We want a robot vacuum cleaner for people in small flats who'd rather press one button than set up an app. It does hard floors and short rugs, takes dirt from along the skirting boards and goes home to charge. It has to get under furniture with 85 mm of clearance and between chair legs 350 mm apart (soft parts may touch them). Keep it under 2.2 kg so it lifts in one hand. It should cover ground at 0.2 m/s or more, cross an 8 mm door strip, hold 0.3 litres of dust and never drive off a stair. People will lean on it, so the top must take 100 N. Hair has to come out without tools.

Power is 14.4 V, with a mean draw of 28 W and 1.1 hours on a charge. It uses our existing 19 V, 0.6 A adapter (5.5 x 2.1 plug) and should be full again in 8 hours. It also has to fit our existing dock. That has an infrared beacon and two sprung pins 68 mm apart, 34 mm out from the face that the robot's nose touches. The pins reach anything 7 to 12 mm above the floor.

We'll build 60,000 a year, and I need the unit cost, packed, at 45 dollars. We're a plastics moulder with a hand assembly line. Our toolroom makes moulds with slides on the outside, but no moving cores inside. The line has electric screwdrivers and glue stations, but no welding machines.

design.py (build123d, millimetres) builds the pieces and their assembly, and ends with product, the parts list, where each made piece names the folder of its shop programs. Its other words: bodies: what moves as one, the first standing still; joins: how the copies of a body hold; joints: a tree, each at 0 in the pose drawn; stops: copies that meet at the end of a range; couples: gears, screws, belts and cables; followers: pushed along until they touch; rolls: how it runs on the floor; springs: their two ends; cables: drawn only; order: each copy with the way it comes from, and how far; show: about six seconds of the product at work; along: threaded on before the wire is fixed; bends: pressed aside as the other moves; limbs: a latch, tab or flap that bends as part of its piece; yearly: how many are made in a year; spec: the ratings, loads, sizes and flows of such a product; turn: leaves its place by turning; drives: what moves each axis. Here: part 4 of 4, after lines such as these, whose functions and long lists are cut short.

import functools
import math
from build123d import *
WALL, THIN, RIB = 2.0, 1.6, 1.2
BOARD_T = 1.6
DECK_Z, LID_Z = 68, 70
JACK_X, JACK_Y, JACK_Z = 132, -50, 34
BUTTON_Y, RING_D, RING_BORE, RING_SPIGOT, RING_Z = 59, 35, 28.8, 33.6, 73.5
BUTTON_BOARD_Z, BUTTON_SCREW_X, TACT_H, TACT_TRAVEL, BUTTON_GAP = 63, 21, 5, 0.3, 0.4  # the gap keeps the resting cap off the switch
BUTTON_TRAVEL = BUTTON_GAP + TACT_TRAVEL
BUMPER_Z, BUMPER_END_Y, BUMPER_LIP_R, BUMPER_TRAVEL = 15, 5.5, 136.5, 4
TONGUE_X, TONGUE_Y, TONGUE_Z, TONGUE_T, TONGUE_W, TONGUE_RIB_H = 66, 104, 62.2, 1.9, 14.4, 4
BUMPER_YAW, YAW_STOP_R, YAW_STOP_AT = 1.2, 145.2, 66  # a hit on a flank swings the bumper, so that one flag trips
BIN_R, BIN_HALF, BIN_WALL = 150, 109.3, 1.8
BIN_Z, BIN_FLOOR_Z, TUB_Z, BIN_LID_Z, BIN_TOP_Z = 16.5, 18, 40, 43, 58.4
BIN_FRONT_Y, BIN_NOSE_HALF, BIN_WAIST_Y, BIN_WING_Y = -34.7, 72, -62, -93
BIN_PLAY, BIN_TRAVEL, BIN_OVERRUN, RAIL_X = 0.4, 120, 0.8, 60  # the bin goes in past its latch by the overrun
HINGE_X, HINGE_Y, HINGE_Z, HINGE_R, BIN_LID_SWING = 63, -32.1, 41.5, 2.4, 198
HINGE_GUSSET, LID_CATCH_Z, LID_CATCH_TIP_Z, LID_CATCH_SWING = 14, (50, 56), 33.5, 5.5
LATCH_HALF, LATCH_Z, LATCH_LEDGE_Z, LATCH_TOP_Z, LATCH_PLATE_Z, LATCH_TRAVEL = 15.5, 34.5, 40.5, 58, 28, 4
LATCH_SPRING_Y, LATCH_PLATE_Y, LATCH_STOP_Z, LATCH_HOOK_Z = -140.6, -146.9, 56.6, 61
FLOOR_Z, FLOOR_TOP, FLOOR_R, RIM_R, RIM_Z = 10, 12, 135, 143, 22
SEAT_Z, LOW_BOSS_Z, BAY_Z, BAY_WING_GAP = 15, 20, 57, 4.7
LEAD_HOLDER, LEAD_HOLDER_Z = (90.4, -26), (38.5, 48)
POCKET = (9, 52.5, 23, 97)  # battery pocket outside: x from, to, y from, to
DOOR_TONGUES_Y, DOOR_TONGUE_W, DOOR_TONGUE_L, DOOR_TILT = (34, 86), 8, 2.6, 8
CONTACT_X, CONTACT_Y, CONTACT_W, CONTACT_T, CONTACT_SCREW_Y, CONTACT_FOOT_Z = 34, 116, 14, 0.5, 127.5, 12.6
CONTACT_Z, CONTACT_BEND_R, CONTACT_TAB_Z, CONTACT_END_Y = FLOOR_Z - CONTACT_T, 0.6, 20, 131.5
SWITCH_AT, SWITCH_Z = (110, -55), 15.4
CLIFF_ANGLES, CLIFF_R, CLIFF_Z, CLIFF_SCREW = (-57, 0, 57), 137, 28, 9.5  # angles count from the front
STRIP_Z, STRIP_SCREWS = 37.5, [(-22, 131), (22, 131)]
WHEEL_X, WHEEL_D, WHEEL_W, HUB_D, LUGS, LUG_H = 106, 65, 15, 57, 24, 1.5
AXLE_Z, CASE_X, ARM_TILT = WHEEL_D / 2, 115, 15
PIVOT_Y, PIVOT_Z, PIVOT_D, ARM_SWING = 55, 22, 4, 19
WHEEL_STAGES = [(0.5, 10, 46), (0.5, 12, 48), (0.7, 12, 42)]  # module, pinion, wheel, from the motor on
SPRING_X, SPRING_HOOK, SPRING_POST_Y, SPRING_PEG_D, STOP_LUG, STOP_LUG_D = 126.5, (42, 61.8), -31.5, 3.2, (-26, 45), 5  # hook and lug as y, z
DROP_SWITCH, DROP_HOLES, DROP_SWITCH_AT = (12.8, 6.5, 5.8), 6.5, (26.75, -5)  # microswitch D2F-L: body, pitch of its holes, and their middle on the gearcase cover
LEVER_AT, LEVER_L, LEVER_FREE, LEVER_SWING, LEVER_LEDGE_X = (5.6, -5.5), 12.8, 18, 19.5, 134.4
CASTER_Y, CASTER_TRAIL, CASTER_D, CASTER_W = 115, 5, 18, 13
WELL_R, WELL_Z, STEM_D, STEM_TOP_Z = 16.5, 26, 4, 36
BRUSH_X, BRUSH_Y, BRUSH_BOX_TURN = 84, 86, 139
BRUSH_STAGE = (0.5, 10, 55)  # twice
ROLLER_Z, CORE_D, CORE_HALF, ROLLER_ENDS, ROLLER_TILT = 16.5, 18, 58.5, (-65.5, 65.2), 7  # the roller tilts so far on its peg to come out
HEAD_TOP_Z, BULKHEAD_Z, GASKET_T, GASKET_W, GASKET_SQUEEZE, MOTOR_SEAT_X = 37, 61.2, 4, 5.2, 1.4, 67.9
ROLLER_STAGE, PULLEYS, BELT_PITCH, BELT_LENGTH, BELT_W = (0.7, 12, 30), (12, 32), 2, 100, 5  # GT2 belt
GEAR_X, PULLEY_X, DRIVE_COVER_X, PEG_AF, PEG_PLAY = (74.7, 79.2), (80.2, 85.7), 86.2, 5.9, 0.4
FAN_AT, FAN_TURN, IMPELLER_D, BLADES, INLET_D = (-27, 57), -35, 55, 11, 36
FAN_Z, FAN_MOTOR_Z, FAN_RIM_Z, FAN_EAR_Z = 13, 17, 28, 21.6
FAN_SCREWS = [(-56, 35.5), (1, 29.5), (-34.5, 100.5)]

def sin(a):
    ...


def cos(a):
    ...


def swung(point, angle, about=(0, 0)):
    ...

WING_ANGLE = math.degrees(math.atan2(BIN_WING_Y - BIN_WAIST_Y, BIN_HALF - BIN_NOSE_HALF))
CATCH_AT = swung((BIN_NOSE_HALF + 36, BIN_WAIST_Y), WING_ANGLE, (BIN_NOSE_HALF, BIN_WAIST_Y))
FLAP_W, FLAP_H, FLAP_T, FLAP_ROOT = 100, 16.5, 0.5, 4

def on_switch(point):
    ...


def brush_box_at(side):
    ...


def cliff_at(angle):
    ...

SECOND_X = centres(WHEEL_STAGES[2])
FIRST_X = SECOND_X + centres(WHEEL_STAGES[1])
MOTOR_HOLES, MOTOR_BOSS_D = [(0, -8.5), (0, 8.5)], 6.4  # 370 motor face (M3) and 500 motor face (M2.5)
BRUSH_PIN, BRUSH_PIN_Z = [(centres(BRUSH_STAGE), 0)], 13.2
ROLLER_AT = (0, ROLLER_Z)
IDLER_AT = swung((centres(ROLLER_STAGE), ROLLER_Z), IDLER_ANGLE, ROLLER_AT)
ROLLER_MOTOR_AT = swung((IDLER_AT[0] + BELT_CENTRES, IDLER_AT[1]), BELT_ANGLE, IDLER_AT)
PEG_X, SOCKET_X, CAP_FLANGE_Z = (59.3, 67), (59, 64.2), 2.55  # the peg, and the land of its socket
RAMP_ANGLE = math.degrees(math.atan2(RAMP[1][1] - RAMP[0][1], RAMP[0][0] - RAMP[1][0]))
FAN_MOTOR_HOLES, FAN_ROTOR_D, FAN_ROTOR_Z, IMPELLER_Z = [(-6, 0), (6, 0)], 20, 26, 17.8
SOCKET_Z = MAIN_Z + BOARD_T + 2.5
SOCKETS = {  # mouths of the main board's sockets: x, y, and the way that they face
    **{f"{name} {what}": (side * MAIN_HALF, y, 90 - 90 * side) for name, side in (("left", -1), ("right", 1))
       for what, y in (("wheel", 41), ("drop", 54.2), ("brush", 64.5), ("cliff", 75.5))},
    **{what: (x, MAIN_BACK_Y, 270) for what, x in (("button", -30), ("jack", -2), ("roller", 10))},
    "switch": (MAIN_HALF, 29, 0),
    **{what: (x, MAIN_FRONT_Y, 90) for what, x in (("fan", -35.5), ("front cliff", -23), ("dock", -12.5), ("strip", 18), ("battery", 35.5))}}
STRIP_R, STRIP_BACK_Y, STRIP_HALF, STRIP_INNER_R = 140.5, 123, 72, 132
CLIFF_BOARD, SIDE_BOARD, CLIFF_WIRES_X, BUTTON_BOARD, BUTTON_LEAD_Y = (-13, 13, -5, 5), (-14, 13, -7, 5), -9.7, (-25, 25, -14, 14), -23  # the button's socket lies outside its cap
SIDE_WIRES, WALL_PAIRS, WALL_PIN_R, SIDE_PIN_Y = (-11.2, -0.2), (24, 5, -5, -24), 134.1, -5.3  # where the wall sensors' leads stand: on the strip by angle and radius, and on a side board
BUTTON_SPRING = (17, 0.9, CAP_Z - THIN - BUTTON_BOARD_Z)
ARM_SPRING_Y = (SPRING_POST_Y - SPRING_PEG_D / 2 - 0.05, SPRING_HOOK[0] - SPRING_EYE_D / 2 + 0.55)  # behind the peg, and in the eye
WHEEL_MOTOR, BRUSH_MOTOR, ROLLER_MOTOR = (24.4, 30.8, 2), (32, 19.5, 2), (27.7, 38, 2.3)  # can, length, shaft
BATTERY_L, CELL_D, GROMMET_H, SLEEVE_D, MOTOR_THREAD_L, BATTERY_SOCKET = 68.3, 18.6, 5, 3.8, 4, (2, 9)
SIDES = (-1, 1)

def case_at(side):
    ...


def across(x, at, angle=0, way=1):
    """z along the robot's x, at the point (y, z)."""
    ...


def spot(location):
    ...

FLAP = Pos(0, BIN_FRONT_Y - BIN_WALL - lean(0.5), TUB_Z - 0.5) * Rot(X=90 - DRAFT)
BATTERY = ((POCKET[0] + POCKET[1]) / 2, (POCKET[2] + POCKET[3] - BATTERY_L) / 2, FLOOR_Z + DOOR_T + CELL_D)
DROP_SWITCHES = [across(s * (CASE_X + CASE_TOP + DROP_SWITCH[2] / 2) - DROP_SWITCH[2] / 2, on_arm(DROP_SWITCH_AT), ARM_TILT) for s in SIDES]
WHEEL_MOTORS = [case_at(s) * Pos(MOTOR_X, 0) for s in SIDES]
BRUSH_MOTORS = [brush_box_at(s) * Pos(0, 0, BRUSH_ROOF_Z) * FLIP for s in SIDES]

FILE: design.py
# The product

BLACK, RED, SMOKE, WHITE, GREY = "black plastic", "#e8352a plastic", "dark grey clear", "white plastic", "grey plastic"
POM, STEEL = "acetal (POM)", "cold-heading steel C10C"
X, Y, Z, DOWN, BACK, LEFT = [1, 0, 0], [0, 1, 0], [0, 0, 1], [0, 0, -1], [0, -1, 0], [-1, 0, 0]
CLIFF_CORES = "red black orange white"
HANDS = (("left", 1, -1), ("right", 2, 1))  # name, copy, side


def made(material, finish, *names, **more):
    return {name: {"folder": name.lower().replace(" ", "_"), "material": material, "finish": finish, **more} for name in names}


def bought(what, *names, **more):
    return {name: {"bought": what, **more} for name in names}


def copies(name, *numbers):
    return [f"{name}-{n}" for n in numbers]


def first(name, count):
    return copies(name, *range(1, count + 1))


def share(name, n, each):
    """The copies that belong to module n."""
    return copies(name, *range(each * (n - 1) + 1, each * n + 1))


def tapped(d, pitch, places, depth):
    return [{"male": False, "d": d, "pitch": pitch, "from": [*at, 0], "to": [*at, depth]} for at in places]


def hinge(name, on, at, axis, **more):
    return {"name": name, "type": "hinge", "on": on, "moves": name, "at": list(at), "axis": axis, **more}


def slide(name, on, at, axis, travel, **more):
    return {"name": name, "type": "slide", "on": on, "moves": name, "at": list(at), "axis": axis, "range": [0, travel], **more}


def mesh(follows, drive, stage, between):
    return {"follows": follows, "drive": drive, "ratio": -stage[2] / stage[1], "between": between}


def put(names, way=None, travel=30, **more):
    step = {"put": [names] if isinstance(names, str) else names, **more}
    return step | ({"from": way, "travel": travel} if way else {})


def group(name, *steps):
    return {"group": name, "steps": list(steps)}


def harness(socket, d, colours, ends, *points, start="frame", pitch=2, pins=None, z=SOCKET_Z):
    """Cores that leave their terminals (ends), run bundled through points, and fan out to one of the main board's sockets."""
    x, y, angle = SOCKETS[socket]
    count, route = len(ends), [Vector(*p) for p in (ends[0], *points, (x, y, z))]
    spread, side, rings = 0.53 * d / sin(180 / count) if count > 1 else 0, Vector(0.6, 0.8, 0), []
    for before, at, after in zip(route, route[1:], route[2:]):
        ahead = (after - before).normalized()
        side = (side - ahead * side.dot(ahead)).normalized()
        rings.append([at + (side * cos(360 * k / count) + ahead.cross(side) * sin(360 * k / count)) * spread for k in range(count)])
    cores = []
    for k, (end, colour) in enumerate(zip(ends, colours.split())):
        pin = pins[k] if pins else pitch * (k - (count - 1) / 2)
        way = [Vector(*end), *[ring[k] for ring in rings], *[Vector(*swung((x + run, y + pin), angle, (x, y)), z) for run in (3, 0)]]
        headings = [(way[min(n + 1, len(way) - 1)] - way[max(n - 1, 0)]).normalized() for n in range(len(way))]
        cores.append({"d": d, "finish": f"{colour} plastic",
                      "through": [["frame" if n else start, [round(v, 2) for v in at], [round(v, 3) for v in to]] for n, (at, to) in enumerate(zip(way, headings))]})
    return cores


def row(place, count, pitch):
    """Terminals in a row along a place's x."""
    return [spot(place * Pos(pitch * (k - (count - 1) / 2), 0)) for k in range(count)]


def terminals(place, motor):
    return row(place * Pos(0, 0, -motor[1] - 2.7), 2, motor[0] - 7.5)


def cliff_plug(angle, at, count):
    return row(cliff_at(angle) * Pos(*at, CLIFF_Z + BOARD_T + 4.3) * Rot(Z=90), count, 1.5)


def on_side(side, *points):
    return [(side * x, y, z) for x, y, z in points]


def wheel_module_steps(hand, n, s):
    out, inward, case = [s, 0, 0], [-s, 0, 0], f"{hand.title()} gearcase"
    return [
        group(f"{hand} case cover", put(f"{case} cover-1"), put(f"Axle bush-{2 * n}", inward)),
        group(f"{hand} road wheel", put(f"Wheel hub-{n}"), put(f"Tyre-{n}", out)),
        group(f"{hand} wheel module", put(f"{case}-1"), put(f"Axle bush-{2 * n - 1}", inward), put([f"Wheel motor-{n}", f"Wheel motor rotor-{n}"], inward),
              put(share("Wheel motor screw", n, 2), out), put(f"Motor pinion-{n}", out), put(share("Gear pin", n, 2), out), put(f"First gear-{n}", out), put(f"Second gear-{n}", out),
              put(f"Axle-{n}", out, 45), put(f"Axle gear-{n}", out), put(f"@{hand} case cover", out), put(share("Gearcase screw", n, 4), out), put(f"@{hand} road wheel", inward, 45),
              put([f"Drop switch-{n}", f"Drop switch lever-{n}"], out), put(f"Drop switch screw-{n}", out),
              put(f"{hand.title()} wheel bracket-1", DOWN), put(f"Pivot pin-{n}", out, 45)),
        put(f"@{hand} wheel module", Z, 75), put(share("Bracket screw", n, 2), DOWN), put(f"Suspension spring-{n}", in_place="threaded")]  # one loop through the eye, the other over the peg


def brush_box_steps(hand, n, s):
    return [
        group(f"{hand} brush gearbox", put(f"Brush gearbox top-{n}"), put(f"Brush gear pin-{n}", DOWN), put([f"Brush motor-{n}", f"Brush motor rotor-{n}"], Z),
              put(share("Brush motor screw", n, 2), DOWN), put(f"Motor pinion-{n + 2}", DOWN), put(f"Brush middle gear-{n}", DOWN), put(f"Brush gear-{n}", DOWN), put(f"Brush gearbox base-{n}", DOWN)),
        put(f"@{hand} brush gearbox", Z, 65), put(share("Brush gearbox screw", n, 2), DOWN)]


def side_brush_steps(hand, n, s):
    return [group(f"{hand} brush", put(f"Side brush hub-{n}"), put(f"Side brush arms-{n}", in_place="poured"),
                  put(share("Side brush bristles", n, 3), in_place="poured")),  # the arms are moulded round the hub and the tufts
            put(f"Felt washer-{n}", DOWN), put(f"@{hand} brush", DOWN)]


WHEEL_MOTOR_NAME = "DC motor RF-370 12 V 0.3 A 4800 rpm with two M3 holes, knurled shaft, Hall encoder and suppression capacitors"
BRUSH_MOTOR_NAME = "DC motor RF-500 12 V 0.15 A 4500 rpm with two M2.5 holes, knurled shaft and suppression capacitors"
ROLLER_MOTOR_NAME = "DC motor RS-385 14.4 V 0.6 A 6700 rpm with two M2.5 holes, knurled shaft and suppression capacitors"
FAN_MOTOR_NAME = "brushless fan motor 14.4 V 14 W 15000 rpm with driver and Hall speed signal"

product = {
    "name": "Robot vacuum cleaner",
    "yearly": 60000,
    "pieces": {
        **made("ABS", BLACK, "Chassis", "Top shell", "Lid", "Bumper", "Battery door", "Left gearcase", "Right gearcase", "Left gearcase cover", "Right gearcase cover",
               "Left wheel bracket", "Right wheel bracket", "Brush gearbox top", "Roller housing", "Roller guard",
               "Fan housing", "Fan cover", "Suction duct", "Exhaust duct", "Sensor shroud"),
        **made("ABS", RED, "Button ring", "Bin latch", "Filter carrier", "Screen frame", "Roller core", "Roller drive plug", "Roller bearing plug"),
        **made("PC", SMOKE, "Bin tub", "Bin lid", "Latch cover"),
        **made("PC", "#0c0c10 plastic", "Button cap", "Bumper window"),
        **made("PC", "clear", "Cliff sensor pane"),
        **made(POM, WHITE, "Motor pinion", "First gear", "Second gear", "Axle gear", "Brush middle gear", "Brush gear", "Motor pulley", "Pulley gear", "Roller gear"),
        **made(POM, BLACK, "Caster fork", "Roller end cap"),
        **made("PA6", WHITE, "Caster wheel"),
        **made("PA6", BLACK, "Side brush hub", "Wheel hub", "Brush gearbox base", "Drive cover"),
        **made("PA6-GF30", GREY, "Fan impeller"),
        **made("TPE", "dark grey rubber", "Tyre", "Side brush arms", "Roller blade"),
        **made("rubber EPDM", "light grey rubber", "Inlet flap", "Scraper"),
        **made("rubber EPDM", "black rubber", "Dirt gasket", "Air gasket"),  # lips of 40 Shore A
        **made("foam", "dark grey foam", "Duct gasket", "Filter gasket", "Battery pad"),
        **made("foam", "light grey foam", "Bin seal"),
        **made("felt", "grey felt", "Felt washer"),
        **made("fabric", "white fabric", "Filter mesh"),
        **made(STEEL, "zinc steel", "Axle", "Caster stem"),
        **made("brass C260", "nickel", "Dock contact"),
        **made("stainless spring steel 301", "stainless steel", "Bumper leaf spring", flexible=True),
        **made("stainless steel 304", "stainless steel", "Suspension spring", "Latch spring", "Button spring"),
        **made("FR4", "green plastic", "Main board", "Sensor strip board", "Cliff sensor board", "Side sensor board", "Button board"),
        **bought("TAPPING 2.9x13", "Brush gearbox screw", "Fan screw"),
        **bought("TAPPING 2.9x9.5", "Shell screw", "Bracket screw", "Housing screw", "Exhaust screw", "Door screw", "Strip screw", "Main board screw"),
        **bought("TAPPING 2.9x6.5", "Bumper screw", "Leaf screw", "Contact screw"),
        **bought("TAPPING 2.2x6.5", "Button board screw", "Carrier screw", "Gearcase screw", "Drive cover screw", "Cliff board screw"),
        **bought("thread-forming screw for plastics 2 x 10", "Drop switch screw", material="steel", finish="zinc steel", grams=0.25,
                 threads=[{"male": True, "d": 2, "pitch": -0.9, "from": [0, 0, 0], "to": [0, 0, -10]}]),
        **bought("ISO7045 M3x5", "Wheel motor screw"),  # ordered with a nylon locking patch
        **bought("ISO7045 M2.5x5", "Brush motor screw", "Roller motor screw"),  # ordered with a nylon locking patch
        **bought("ISO7045 M2x4", "Fan motor screw"),  # ordered with a nylon locking patch
        **bought("ISO2338 2x14", "Gear pin", "Brush gear pin"),
        **bought("knurled hinge pin 2 x 14", "Hinge pin", material="stainless steel", finish="stainless steel", grams=0.35),
        **bought("axle pin 2.5 x 20, knurled over 2.7 at one end", "Caster pin", material="steel", finish="zinc steel", grams=0.75),
        **bought("ISO2338 3x18", "Pulley pin"),
        **bought("hinge pin 4 x 30, knurled over 4.2 at one end", "Pivot pin", material="steel", finish="zinc steel", grams=2.9),
        **bought("DIN6799 3.2", "Caster clip"),
        **bought("BEARING 688", "Drive bearing outer ring", "Drive bearing inner ring"),
        **bought("BEARING 695", "End bearing outer ring", "End bearing inner ring"),
        **bought("large washer ISO 7093 M3", "Bumper washer", material="steel", finish="zinc steel", grams=0.35),
        **bought("sintered bronze bush ISO 2795 6 x 9 x 4", "Axle bush", material="sintered bronze", finish="bronze", grams=0.95),
        **bought("toothed belt GT2 100 x 5", "Belt", material="rubber", finish="black rubber", grams=0.7),
        **bought("rubber anti-vibration grommet 3.8 x 8.4 x 5", "Fan grommet", material="rubber", finish="black rubber", grams=0.2),
        **bought("brass spacer sleeve 3 x 3.8 x 5", "Grommet sleeve", material="brass", finish="brass", grams=0.18),
        **bought("pleated HEPA filter 110 x 46 x 8", "Filter", material="paper", finish="white paper", grams=9),
        **bought("nylon bristle strip with T-back 58 x 12", "Roller bristles", material="nylon bristles", finish=BLACK, grams=0.7),
        **bought("nylon bristle tuft 61", "Side brush bristles", material="nylon bristles", finish=BLACK, grams=0.25),
        **bought(WHEEL_MOTOR_NAME, "Wheel motor", finish="zinc steel", grams=53, threads=tapped(3, 0.5, MOTOR_HOLES, -MOTOR_THREAD_L)),
        **bought(WHEEL_MOTOR_NAME, "Wheel motor rotor", finish="steel", grams=3),
        **bought(BRUSH_MOTOR_NAME, "Brush motor", finish="zinc steel", grams=44, threads=tapped(2.5, 0.45, MOTOR_HOLES, -MOTOR_THREAD_L)),
        **bought(BRUSH_MOTOR_NAME, "Brush motor rotor", finish="steel", grams=0.7),
        **bought(ROLLER_MOTOR_NAME, "Roller motor", finish="zinc steel", grams=76, threads=tapped(2.5, 0.45, [(0, -8), (0, 8)], -MOTOR_THREAD_L)),
        **bought(ROLLER_MOTOR_NAME, "Roller motor rotor", finish="steel", grams=1.9),
        **bought(FAN_MOTOR_NAME, "Fan motor", finish="copper", grams=12, threads=tapped(2, 0.4, FAN_MOTOR_HOLES, 3)),
        **bought(FAN_MOTOR_NAME, "Fan motor rotor", finish="steel", grams=6),
        **bought("lithium-ion battery pack 4S 18650, 14.4 V 2.6 Ah, with protection board, thermistor and 3-pin socket", "Battery", finish="blue plastic", grams=195),
        **bought("SWITCH rocker", "Power switch"),
        **bought("JACK 5.5x2.1", "Charge jack"),
        **bought("jack nut M8 x 1, 11 across flats", "Jack nut", material="brass", finish="nickel", grams=0.9, threads=tapped(8, 1, [(0, 0)], 2)),
        **bought("tactile switch 6 x 6 x 5", "Button switch", "Button switch plunger", finish=BLACK, grams=0.15),
        **bought("microswitch D2F-01L with hinge lever, 30 V 0.1 A", "Drop switch", finish=BLACK, grams=0.5),
        **bought("microswitch D2F-01L with hinge lever, 30 V 0.1 A", "Drop switch lever", finish="stainless steel", grams=0.1),
        **bought("slotted optical sensor ITR9608", "Bump sensor", finish=BLACK, grams=0.8)},
    "bodies": {
        "frame": ["Chassis-1"],
        "bumper": ["Bumper-1", "Bumper window-1"],
        "button": ["Button cap-1"],
        "button switch": ["Button switch plunger-1"],
        "bin": ["Bin tub-1", "Bin seal-1", "Latch cover-1", "Latch spring-1", "Inlet flap-1", *first("Hinge pin", 2)],
        "bin lid": ["Bin lid-1", "Filter carrier-1", "Filter gasket-1", "Filter-1", "Filter mesh-1", "Screen frame-1", *first("Carrier screw", 6)],
        "latch": ["Bin latch-1"],
        "caster swivel": ["Caster fork-1", "Caster stem-1", "Caster clip-1", "Caster pin-1"],
        "caster wheel": ["Caster wheel-1"],
        "roller": ["Roller core-1", "Roller drive plug-1", "Roller bearing plug-1", "Roller gear-1", "Drive bearing inner ring-1", "End bearing outer ring-1", *first("Roller blade", 2), *first("Roller bristles", 4)],
        "roller pulley": ["Pulley gear-1"],
        "roller rotor": ["Roller motor rotor-1", "Motor pulley-1"],
        "fan": ["Fan motor rotor-1", "Fan impeller-1"],
        **{f"{hand} {name}": pieces for hand, n, _ in HANDS for name, pieces in {
            "suspension": [f"{hand.title()} gearcase-1", f"{hand.title()} gearcase cover-1", f"Wheel motor-{n}", *share("Wheel motor screw", n, 2), *share("Gearcase screw", n, 4),
                           *share("Gear pin", n, 2), *share("Axle bush", n, 2), f"Drop switch-{n}", f"Drop switch screw-{n}"],
            "wheel": [f"Axle-{n}", f"Axle gear-{n}", f"Wheel hub-{n}", f"Tyre-{n}"],
            "second gear": [f"Second gear-{n}"],
            "first gear": [f"First gear-{n}"],
            "wheel rotor": [f"Wheel motor rotor-{n}", f"Motor pinion-{n}"],
            "drop switch": [f"Drop switch lever-{n}"],
            "side brush": [f"Brush gear-{n}", f"Side brush hub-{n}", f"Side brush arms-{n}", f"Felt washer-{n}", *share("Side brush bristles", n, 3)],
            "brush middle gear": [f"Brush middle gear-{n}"],
            "brush rotor": [f"Brush motor rotor-{n}", f"Motor pinion-{n + 2}"]}.items()}},
    "joins": [
        ["Lid-1", "Top shell-1", "glue"], ["Button ring-1", "Top shell-1", "glue"], ["Bumper window-1", "Bumper-1", "glue"], ["Button switch-1", "Button board-1", "solder"],
        ["Bin seal-1", "Bin tub-1", "glue"], ["Inlet flap-1", "Bin tub-1", "glue"],
        ["Screen frame-1", "Filter carrier-1", "snap"], ["Filter gasket-1", "Filter carrier-1", "glue"], ["Filter mesh-1", "Screen frame-1", "glue"],
        ["Caster stem-1", "Caster fork-1", "press"], ["Caster pin-1", "Caster fork-1", "press"], ["Caster clip-1", "Caster stem-1", "snap"], ["Power switch-1", "Chassis-1", "snap"],
        ["Motor pulley-1", "Roller motor rotor-1", "press"],
        ["Drive bearing outer ring-1", "Roller housing-1", "press"], ["Roller gear-1", "Drive bearing inner ring-1", "press"],
        ["End bearing outer ring-1", "Roller bearing plug-1", "press"], ["Roller end cap-1", "End bearing inner ring-1", "press"],
        ["Roller drive plug-1", "Roller core-1", "glue"], ["Roller bearing plug-1", "Roller core-1", "glue"],
        *[[pane, "Chassis-1", "glue"] for pane in first("Cliff sensor pane", 3)],
        *[[shroud, board, "glue"] for shroud, board in zip(first("Sensor shroud", 6), 4 * ["Sensor strip board-1"] + first("Side sensor board", 2))],
        ["Roller guard-1", "Roller housing-1", "snap"], ["Scraper-1", "Roller guard-1", "glue"],
        ["Dirt gasket-1", "Roller housing-1", "glue"], ["Air gasket-1", "Roller housing-1", "glue"], ["Duct gasket-1", "Roller housing-1", "glue"],
        ["Fan impeller-1", "Fan motor rotor-1", "glue"],
        # Seams between like plastics are solvent-cemented, and placed by a spigot or tongue; the fan is replaced as a unit
        ["Fan cover-1", "Fan housing-1", "glue"], ["Suction duct-1", "Fan cover-1", "glue"], ["Latch cover-1", "Bin tub-1", "glue"],
        *[join for hand, n, _ in HANDS for join in [
            [f"Hinge pin-{n}", "Bin tub-1", "press"], [f"Battery pad-{n}", "Chassis-1", "glue"], [f"Bump sensor-{n}", "Main board-1", "solder"],
            [f"Axle bush-{2 * n - 1}", f"{hand.title()} gearcase-1", "press"], [f"Axle bush-{2 * n}", f"{hand.title()} gearcase cover-1", "press"],
            [f"Motor pinion-{n}", f"Wheel motor rotor-{n}", "press"], [f"Axle gear-{n}", f"Axle-{n}", "press"], [f"Wheel hub-{n}", f"Axle-{n}", "press"],
            [f"Tyre-{n}", f"Wheel hub-{n}", "press"],  # stretched on
            [f"Pivot pin-{n}", f"{hand.title()} wheel bracket-1", "press"],
            [f"Motor pinion-{n + 2}", f"Brush motor rotor-{n}", "press"],
            [f"Brush gearbox base-{n}", f"Brush gearbox top-{n}", "snap"],
            [f"Side brush hub-{n}", f"Brush gear-{n}", "snap"],
            *[[insert, f"Side brush arms-{n}", "overmould"] for insert in [f"Side brush hub-{n}", *share("Side brush bristles", n, 3)]]]]],
    "joints": [
        slide("bumper", "frame", (0, TONGUE_Y, TONGUE_Z), BACK, BUMPER_TRAVEL, type="turn-slide", about=Z,
              range={"slide": [0, BUMPER_TRAVEL], "turn": [-BUMPER_YAW, BUMPER_YAW]}, after={"bumper.slide": BUMPER_TRAVEL / 2}),
        slide("button", "frame", (0, BUTTON_Y, DECK_Z), DOWN, BUTTON_TRAVEL),
        slide("button switch", "frame", (0, BUTTON_Y, BUTTON_BOARD_Z + TACT_H), DOWN, TACT_TRAVEL),
        slide("bin", "frame", (0, BIN_WING_Y, BIN_Z), BACK, BIN_TRAVEL, range=[-BIN_OVERRUN, BIN_TRAVEL], comes_out=True, after={"latch": LATCH_TRAVEL}),
        slide("latch", "bin", (0, LATCH_SPRING_Y, LATCH_Z), DOWN, LATCH_TRAVEL),
        hinge("bin lid", "bin", (0, HINGE_Y, HINGE_Z), LEFT, range=[0, BIN_LID_SWING], holds_by="hand", lifted=True,  # the bin is out, and in the hand
              after={"latch": LATCH_TRAVEL, "bin": 2 * BIN_TRAVEL + 20, "left lid catch": LID_CATCH_SWING, "right lid catch": LID_CATCH_SWING}),
        hinge("caster swivel", "frame", (0, CASTER_Y, WELL_Z), Z),
        hinge("caster wheel", "caster swivel", (0, CASTER_Y - CASTER_TRAIL, CASTER_D / 2), X),
        hinge("roller", "frame", (0, *ROLLER_AT), LEFT),
        hinge("roller pulley", "frame", (GEAR_X[1], *IDLER_AT), LEFT),
        hinge("roller rotor", "frame", (MOTOR_SEAT_X, *ROLLER_MOTOR_AT), LEFT),
        hinge("fan", "frame", (*FAN_AT, FAN_ROTOR_Z), Z),
        *[joint for hand, n, s in HANDS for joint in [
            hinge(f"{hand} suspension", "frame", (s * WHEEL_X, PIVOT_Y, PIVOT_Z), X, range=[0, ARM_SWING], lifted=True),
            hinge(f"{hand} wheel", f"{hand} suspension", (s * WHEEL_X, 0, AXLE_Z), X),
            hinge(f"{hand} second gear", f"{hand} suspension", spot(case_at(s) * Pos(SECOND_X, 0, 8)), X),
            hinge(f"{hand} first gear", f"{hand} suspension", spot(case_at(s) * Pos(FIRST_X, 0, 5)), X),
            hinge(f"{hand} wheel rotor", f"{hand} suspension", spot(WHEEL_MOTORS[n - 1]), X),
            hinge(f"{hand} drop switch", f"{hand} suspension", (s * LEVER_LEDGE_X, *on_switch(LEVER_AT)), LEFT, range=[0, LEVER_SWING]),
            hinge(f"{hand} side brush", "frame", (s * BRUSH_X, BRUSH_Y, SEAT_Z), [0, 0, s]),
            hinge(f"{hand} brush middle gear", "frame", spot(brush_box_at(s) * Pos(*BRUSH_PIN[0], 20)), [0, 0, s]),
            hinge(f"{hand} brush rotor", "frame", spot(BRUSH_MOTORS[n - 1]), [0, 0, s])]]],
    "stops": [
        *[{"joint": "bumper.slide", "at": at, "between": ["Bumper-1", "Top shell-1"]} for at in (0, BUMPER_TRAVEL)],
        *[{"joint": "bumper.turn", "at": s * BUMPER_YAW, "between": ["Bumper-1", "Chassis-1"]} for s in SIDES],
        {"joint": "button", "at": 0, "between": ["Button cap-1", "Top shell-1"]}, {"joint": "button switch", "at": TACT_TRAVEL, "between": ["Button switch plunger-1", "Button switch-1"]},
        {"joint": "latch", "at": 0, "between": ["Bin latch-1", "Latch cover-1"]}, {"joint": "latch", "at": LATCH_TRAVEL, "between": ["Bin latch-1", "Latch cover-1"]},
        {"joint": "bin", "at": -BIN_OVERRUN, "between": ["Bin tub-1", "Chassis-1"]}, {"joint": "bin lid", "at": BIN_LID_SWING, "between": ["Bin lid-1", "Bin tub-1"]},
        *[{"joint": f"{hand} suspension", "at": at, "between": [f"{hand.title()} gearcase-1", stop]} for hand, _, _ in HANDS for at, stop in ((0, "Top shell-1"), (ARM_SWING, "Chassis-1"))]],
    "couples": [
        mesh("roller pulley", "roller", ROLLER_STAGE, ["Pulley gear-1", "Roller gear-1"]),
        {"follows": "roller rotor", "drive": "roller pulley", "between": ["Motor pulley-1", "Pulley gear-1"], "belt": "Belt-1"},
        *[couple for hand, n, _ in HANDS for couple in [
            mesh(f"{hand} second gear", f"{hand} wheel", WHEEL_STAGES[2], [f"Second gear-{n}", f"Axle gear-{n}"]),
            mesh(f"{hand} first gear", f"{hand} second gear", WHEEL_STAGES[1], [f"First gear-{n}", f"Second gear-{n}"]),
            mesh(f"{hand} wheel rotor", f"{hand} first gear", WHEEL_STAGES[0], [f"Motor pinion-{n}", f"First gear-{n}"]),
            mesh(f"{hand} brush middle gear", f"{hand} side brush", BRUSH_STAGE, [f"Brush middle gear-{n}", f"Brush gear-{n}"]),
            mesh(f"{hand} brush rotor", f"{hand} brush middle gear", BRUSH_STAGE, [f"Motor pinion-{n + 2}", f"Brush middle gear-{n}"])]]],
    "followers": [
        {"joint": "button switch", "between": ["Button switch plunger-1", "Button cap-1"], "toward": -1},
        *[{"joint": f"{hand} drop switch", "between": [f"Drop switch lever-{n}", "Chassis-1"], "toward": -1} for hand, n, _ in HANDS]],  # they trip in the last 4 mm of the wheel's drop
    "drives": [
        {"joint": "roller", "by": ["Roller motor-1", "Roller motor rotor-1"], "rated": 0.04, "peak": 0.15, "speed": 6000},
        {"joint": "fan", "by": ["Fan motor-1", "Fan motor rotor-1"], "rated": 0.007, "peak": 0.015, "speed": 90000},
        *[{"joint": f"{hand} wheel", "by": [f"Wheel motor-{n}", f"Wheel motor rotor-{n}"], "rated": 0.1, "peak": 0.4, "speed": 450} for hand, n, _ in HANDS],
        *[{"joint": f"{hand} side brush", "by": [f"Brush motor-{n}", f"Brush motor rotor-{n}"], "rated": 0.03, "peak": 0.12, "speed": 900} for hand, n, _ in HANDS]],
    "rolls": {"along": Y, "wheels": [["left wheel", "Tyre-1"], ["right wheel", "Tyre-2"], ["caster wheel", "Caster wheel-1"]]},
    "limbs": [
        {"name": "inlet flap", "of": "Inlet flap-1", "box": [[-FLAP_W, -FLAP_H - 1, -1], [FLAP_W, -FLAP_ROOT, 2]], "at": spot(FLAP * Pos(0, -FLAP_ROOT, FLAP_T)), "axis": LEFT, "range": [0, 60]},
        *[{"name": f"{hand} lid catch", "of": "Bin lid-1", "box": [[s * CATCH_AT[0] - 7, CATCH_AT[1] - 7, LID_CATCH_TIP_Z - 1], [s * CATCH_AT[0] + 7, CATCH_AT[1] + 7, BIN_LID_Z - 0.1]],
           "at": [s * (CATCH_AT[0] - 2 * sin(WING_ANGLE)), CATCH_AT[1] + 2 * cos(WING_ANGLE), BIN_LID_Z + 3], "axis": [cos(WING_ANGLE), s * sin(WING_ANGLE), 0],
           "range": [0, LID_CATCH_SWING]} for hand, _, s in HANDS]],
    "bends": [["Bumper leaf spring-1", "Bumper-1"], ["Dirt gasket-1", "Bin tub-1"], ["Air gasket-1", "Bin lid-1"]],
    "springs": [
        {"copy": "Button spring-1", "from": ["frame", [0, BUTTON_Y, BUTTON_BOARD_Z]], "to": ["button", [0, BUTTON_Y, BUTTON_BOARD_Z + BUTTON_SPRING[2]]]},
        {"copy": "Latch spring-1", "from": ["bin", [0, LATCH_SPRING_Y, BIN_FLOOR_Z + BIN_WALL]], "to": ["latch", [0, LATCH_SPRING_Y, LATCH_LEDGE_Z - THIN]]},
        *[{"copy": f"Suspension spring-{n}", "from": ["frame", [s * SPRING_X, ARM_SPRING_Y[0], SPRING_HOOK[1]]],
           "to": [f"{hand} suspension", [s * SPRING_X, ARM_SPRING_Y[1], SPRING_HOOK[1]]]} for hand, n, s in HANDS]],
    # Rails: 14.4 V 4 A from the battery, through the fuse and the power switch; 3.3 V 0.3 A from the main board's converter; 19 V 0.6 A from the jack or dock, to the charger (16.8 V 0.5 A).
    # Wheel motors (0.3 A, limited to 0.5 A): one H-bridge each, with the encoder, in the wheel lead. Roller (0.6 A, 2.5 A stalled) and brush motors (0.15 A): low-side switches with shunts.
    # The 12 V motors get their voltage by PWM. The charger works without the controller, and watches the pack's thermistor. The battery's lead is long enough to unplug outside its pocket.
    # Fan (1 A): its own driver, with PWM and speed signal in the fan lead. Cliff and side boards, sensor strip, drop switches and button: controller inputs, a lead each. The button stops all drives.
    "cables": [
        *harness("battery", 1.6, "red white black", row(Pos(BATTERY[0], BATTERY[1] + BATTERY_SOCKET[1], BATTERY[2] + CELL_D - 1.4), 3, 2), (BATTERY[0], 44, 47.6), (BATTERY[0], 62, 47.6), (BATTERY[0], 76, 47.6), (BATTERY[0], 83, 47.8),
                 (31, 88, 50.7), (31.2, 92, 53), (32, 98, 53.1), (34, 110, 51), (35.5, 120, 53.5), pitch=2.5),
        *harness("switch", 1.6, "red red", row(Pos(*SWITCH_AT, SWITCH_Z + 17.1), 2, 7), (107, -53, 40), (94, -45, 41), (LEAD_HOLDER[0], -35, 41), (*LEAD_HOLDER, 41),
                 (LEAD_HOLDER[0], -14, 43), (90.7, 6, 53), (90, 18, 57), (85, 27, 59), pitch=2.5),
        *harness("jack", 1.3, "red black", row(Pos(JACK_X - 13, JACK_Y, JACK_Z) * Rot(Z=90), 2, 4), (114, -47, 38), (106, -44, 44), (95, -43, 45), (LEAD_HOLDER[0], -35, 45), (*LEAD_HOLDER, 45),
                 (89, -20, 51), (80, -20, 62), (60, -17, 65.5), (16, -7, 65), (-2, 8, 61)),
        *harness("roller", 1.3, "red black", terminals(across(MOTOR_SEAT_X, ROLLER_MOTOR_AT, 90), ROLLER_MOTOR), (19, 5, 56), (12, 10, 59), pitch=2.5),
        *harness("fan", 1, "yellow blue black red", [(*swung((FAN_AT[0] + 3.8, FAN_AT[1] + 7), 90 * k, (FAN_AT[0] + 3, FAN_AT[1] + 7)), FAN_MOTOR_Z) for k in range(4)],
                 (FAN_AT[0] + 3.6, FAN_AT[1] + 8, 14), (FAN_AT[0] + 5.5, 76, 13.6), (FAN_AT[0] + 5.5, 90, 13.6), (FAN_AT[0] + 5.5, 97, 13.7), (-24, 105, 22), (-31, 117, 45), (-35, 120, 54), pitch=2.5),
        *harness("button", 0.8, "red black white green", row(Pos(0, BUTTON_Y + BUTTON_LEAD_Y, BUTTON_BOARD_Z + 1.5), 4, 1), (-2, 29, 65), (-12, 12, 65), (-20, -12, 64.5), (-38, -23, 64.5),
                 (-58, -16, 64), (-62, 1, 63), (-48, 9, 61), (-33, 12, 59.3)),  # a service loop, so that it is plugged in with the top shell lying beside the chassis
        *harness("strip", 0.9, "red black orange green white yellow blue", row(Pos(0, STRIP_BACK_Y, STRIP_Z + BOARD_T + 2.5), 7, 2), (2, 115, 42.5), (13, 113, 45.5), (22, 120, 50), (20, 121, 57)),
        *harness("front cliff", 0.9, CLIFF_CORES, cliff_plug(0, (CLIFF_WIRES_X, 0), 4), (-10.5, 135, 34.8), (-12, 128, 34), (-16, 119, 36), (-22, 120, 53)),
        *harness("dock", 1.3, "red", [(-CONTACT_X, CONTACT_Y - CONTACT_W / 2, CONTACT_TAB_Z)], (-32, 110, 27), (-20, 114, 42), (-13, 120, 53), pins=[-1]),
        *harness("dock", 1.3, "black", [(CONTACT_X, CONTACT_Y - CONTACT_W / 2, CONTACT_TAB_Z)], (32, 109, 27), (18, 106, 44), (-4, 109, 49), (-11, 120, 53), pins=[1]),
        *[core for hand, n, s in HANDS for core in [
            *harness(f"{hand} wheel", 1, "yellow white blue green black red", row(WHEEL_MOTORS[n - 1] * Pos(0, s * 9.3, -WHEEL_MOTOR[1] - 2.7), 6, 1.6),
                     *on_side(s, (80, 48, 58), (86, 50, 63.5), (98, 51, 64.5), (106, 43, 63.5), (99, 36, 62), (87, 38, 60.5)), start=f"{hand} suspension"),
            *harness(f"{hand} drop", 0.8, "white black", row(DROP_SWITCHES[n - 1] * Pos(2.54, 5, DROP_SWITCH[2] / 2), 2, 5.08),
                     *on_side(s, (135, 30, 47), (135, 43, 53), (133, 58, 54), (121, 65, 53), (106, 62, 58), (92, 57, 60)), start=f"{hand} suspension", pitch=1, z=SOCKET_Z - 1),
            *harness(f"{hand} brush", 1.1, "red black", terminals(BRUSH_MOTORS[n - 1], BRUSH_MOTOR)[::s], *on_side(s, (87, 84, 56), (90, 72, 57), (85, 65.5, 59)), pins=(-2, 2)),  # opposite poles turn them inward
            *harness(f"{hand} cliff", 0.9, f"{CLIFF_CORES} green", cliff_plug(s * CLIFF_ANGLES[2], SIDE_WIRES, 5),
                     spot(cliff_at(s * CLIFF_ANGLES[2]) * Pos(*SIDE_WIRES, 42)), *on_side(s, (105, 77, 58), (90, 76, 61)))]]],
    "order": [
        put("Chassis-1"),
        group("caster", put("Caster fork-1"), put("Caster stem-1", Z), put("Caster wheel-1", DOWN), put("Caster pin-1", X)),
        put("@caster", DOWN, 40), put("Caster clip-1", LEFT, 10),
        put(first("Dock contact", 2), DOWN), put(first("Contact screw", 2), DOWN), put(first("Cliff sensor pane", 3), DOWN),
        put("Power switch-1", DOWN), put("Charge jack-1", X), put("Jack nut-1", LEFT, 12),
        *[step for hand in HANDS for step in brush_box_steps(*hand)],
        group("roller head", put("Roller housing-1"), put(["Drive bearing outer ring-1", "Drive bearing inner ring-1"], X), put("Roller gear-1", X),
              put(["Roller motor-1", "Roller motor rotor-1"], LEFT), put(first("Roller motor screw", 2), X), put("Pulley pin-1", X), put("Pulley gear-1", X), put("Belt-1", X),
              put("Motor pulley-1", X), put("Drive cover-1", X), put(first("Drive cover screw", 3), X), put("Dirt gasket-1", BACK), put("Air gasket-1", BACK), put("Duct gasket-1", Y)),
        put("@roller head", Z, 70), put(first("Housing screw", 3), Z, 55),
        put("Exhaust duct-1", Z, 60), put(first("Exhaust screw", 2), Z, 55),
        group("fan unit", put("Fan housing-1"), put(["Fan motor-1", "Fan motor rotor-1"], Z), put(first("Fan motor screw", 2), DOWN), put("Fan impeller-1", Z), put("Fan cover-1", Z), put("Suction duct-1", Z),
              *[put(f"Fan grommet-{k + 1}", [at[0] - FAN_AT[0], at[1] - FAN_AT[1], 0], 15) for k, at in enumerate(FAN_SCREWS)], put(first("Grommet sleeve", 3), Z)),
        put("@fan unit", Z, 60), put(first("Fan screw", 3), Z, 55),
        *[step for n in (1, 2) for step in (group(f"side sensor {n}", put(f"Side sensor board-{n}"), put(f"Sensor shroud-{n + 4}", Z)), put(f"@side sensor {n}", Z, 45))],
        put("Cliff sensor board-1", Z, 45), put(first("Cliff board screw", 3), Z, 45),
        *[step for hand in HANDS for step in wheel_module_steps(*hand)],
        group("sensor strip", put("Sensor strip board-1"), put(first("Sensor shroud", 4), Z)),
        put("@sensor strip", Z, 35), put(first("Strip screw", 2), Z, 40),
        group("controller", put("Main board-1"), put(first("Bump sensor", 2), Z, 15)),
        put("@controller", Z, 20), put(first("Main board screw", 4), Z, 25),
        group("screen", put("Screen frame-1"), put("Filter mesh-1", Z)),
        group("lid with filters", put("Bin lid-1"), put("Filter carrier-1", DOWN), put(first("Carrier screw", 6), DOWN), put("Filter gasket-1", DOWN), put("Filter-1", DOWN), put("@screen", DOWN)),
        group("latch unit", put("Latch cover-1"), put("Bin latch-1", Y), put("Latch spring-1", Y)),
        group("dust bin", put("Bin tub-1"), put("Inlet flap-1", Z), put("Bin seal-1", Z), put("@latch unit", BACK), put("@lid with filters", Z), put("Hinge pin-1", LEFT), put("Hinge pin-2", X)),
        put("@dust bin", BACK, BIN_TRAVEL + 10),  # it may as well go in last, with its latch pressed
        group("bumper with window", put("Bumper-1"), put("Bumper window-1", Y)),
        group("button unit", put("Button board-1"), put(["Button switch-1", "Button switch plunger-1"], Z, 15), put("Button spring-1", Z, 15)),
        group("top", put("Top shell-1"), put("Lid-1", Z), put("Button ring-1", Z), put("Button cap-1", DOWN, 60), put("@button unit", DOWN, 60), put(first("Button board screw", 2), DOWN, 60),
              put("@bumper with window", DOWN, 60), put(first("Bumper washer", 2), DOWN, 55),
              put(first("Bumper screw", 2), DOWN, 60), put("Bumper leaf spring-1", DOWN, 55), put("Leaf screw-1", DOWN, 60)),
        put("@top", Z, 60), put(first("Shell screw", 6), DOWN, 60),
        put(first("Battery pad", 2), DOWN, 50), put("Battery-1", DOWN, 50),
        put("Battery door-1", turn={"at": [POCKET[0] - 0.1, DOOR_TONGUES_Y[0], FLOOR_TOP], "axis": Y, "angle": DOOR_TILT}, path=[[3 * cos(DOOR_TILT), 0, -3 * sin(DOOR_TILT)], [0, 0, -30]]),
        put(first("Door screw", 2), DOWN),
        group("roller brush", put("Roller core-1"), put("Roller drive plug-1", X), *[put(share(name, n, 2), LEFT, 125) for name, n in (("Roller blade", 1), ("Roller bristles", 1), ("Roller bristles", 2))],
              put("Roller bearing plug-1", LEFT), put(["End bearing outer ring-1", "End bearing inner ring-1"], LEFT), put("Roller end cap-1", LEFT)),
        put("@roller brush", turn={"at": [sum(SOCKET_X) / 2, *ROLLER_AT], "axis": Y, "angle": -ROLLER_TILT}, path=[[-6.8 * cos(ROLLER_TILT), 0, -6.8 * sin(ROLLER_TILT)], [0, 0, -45]]),
        group("guard", put("Roller guard-1"), put("Scraper-1", [0, cos(RAMP_ANGLE), -sin(RAMP_ANGLE)])), put("@guard", DOWN),
        *[step for hand in HANDS for step in side_brush_steps(*hand)]],
    "show": [
        {"move": {"button": BUTTON_TRAVEL}, "seconds": 0.3},
        {"move": {"button": 0}, "light": True, "seconds": 0.3},
        {"move": {"roll": 400, "left side brush": 1440, "right side brush": 1440, "roller": 3600, "fan": 7200}, "seconds": 2.2, "steady": True},
        {"move": {"bumper.slide": BUMPER_TRAVEL}, "seconds": 0.2},
        {"move": {"bumper.slide": 0, "roll": 250, "caster swivel": 180, "left side brush": 2160, "right side brush": 2160, "roller": 5400, "fan": 10800}, "seconds": 1.2},  # shown longer than the 40 mm that the controller may back up
        {"move": {"latch": LATCH_TRAVEL}, "seconds": 0.3},
        {"move": {"bin": BIN_TRAVEL}, "seconds": 1},
        {"move": {"bin": 0}, "seconds": 0.8},
        {"move": {"latch": 0}, "seconds": 0.2}],
    "spec": {
        "size": [300, 300, 74],
        "grams": 1900,
        "volts": 14.4, "watts": 28, "run_hours": 1.1,
        "flows": [{"of": "air", "in": [20, 8, 5], "out": [-138, -56, 38], "open": {"inlet flap": 60}}]}}
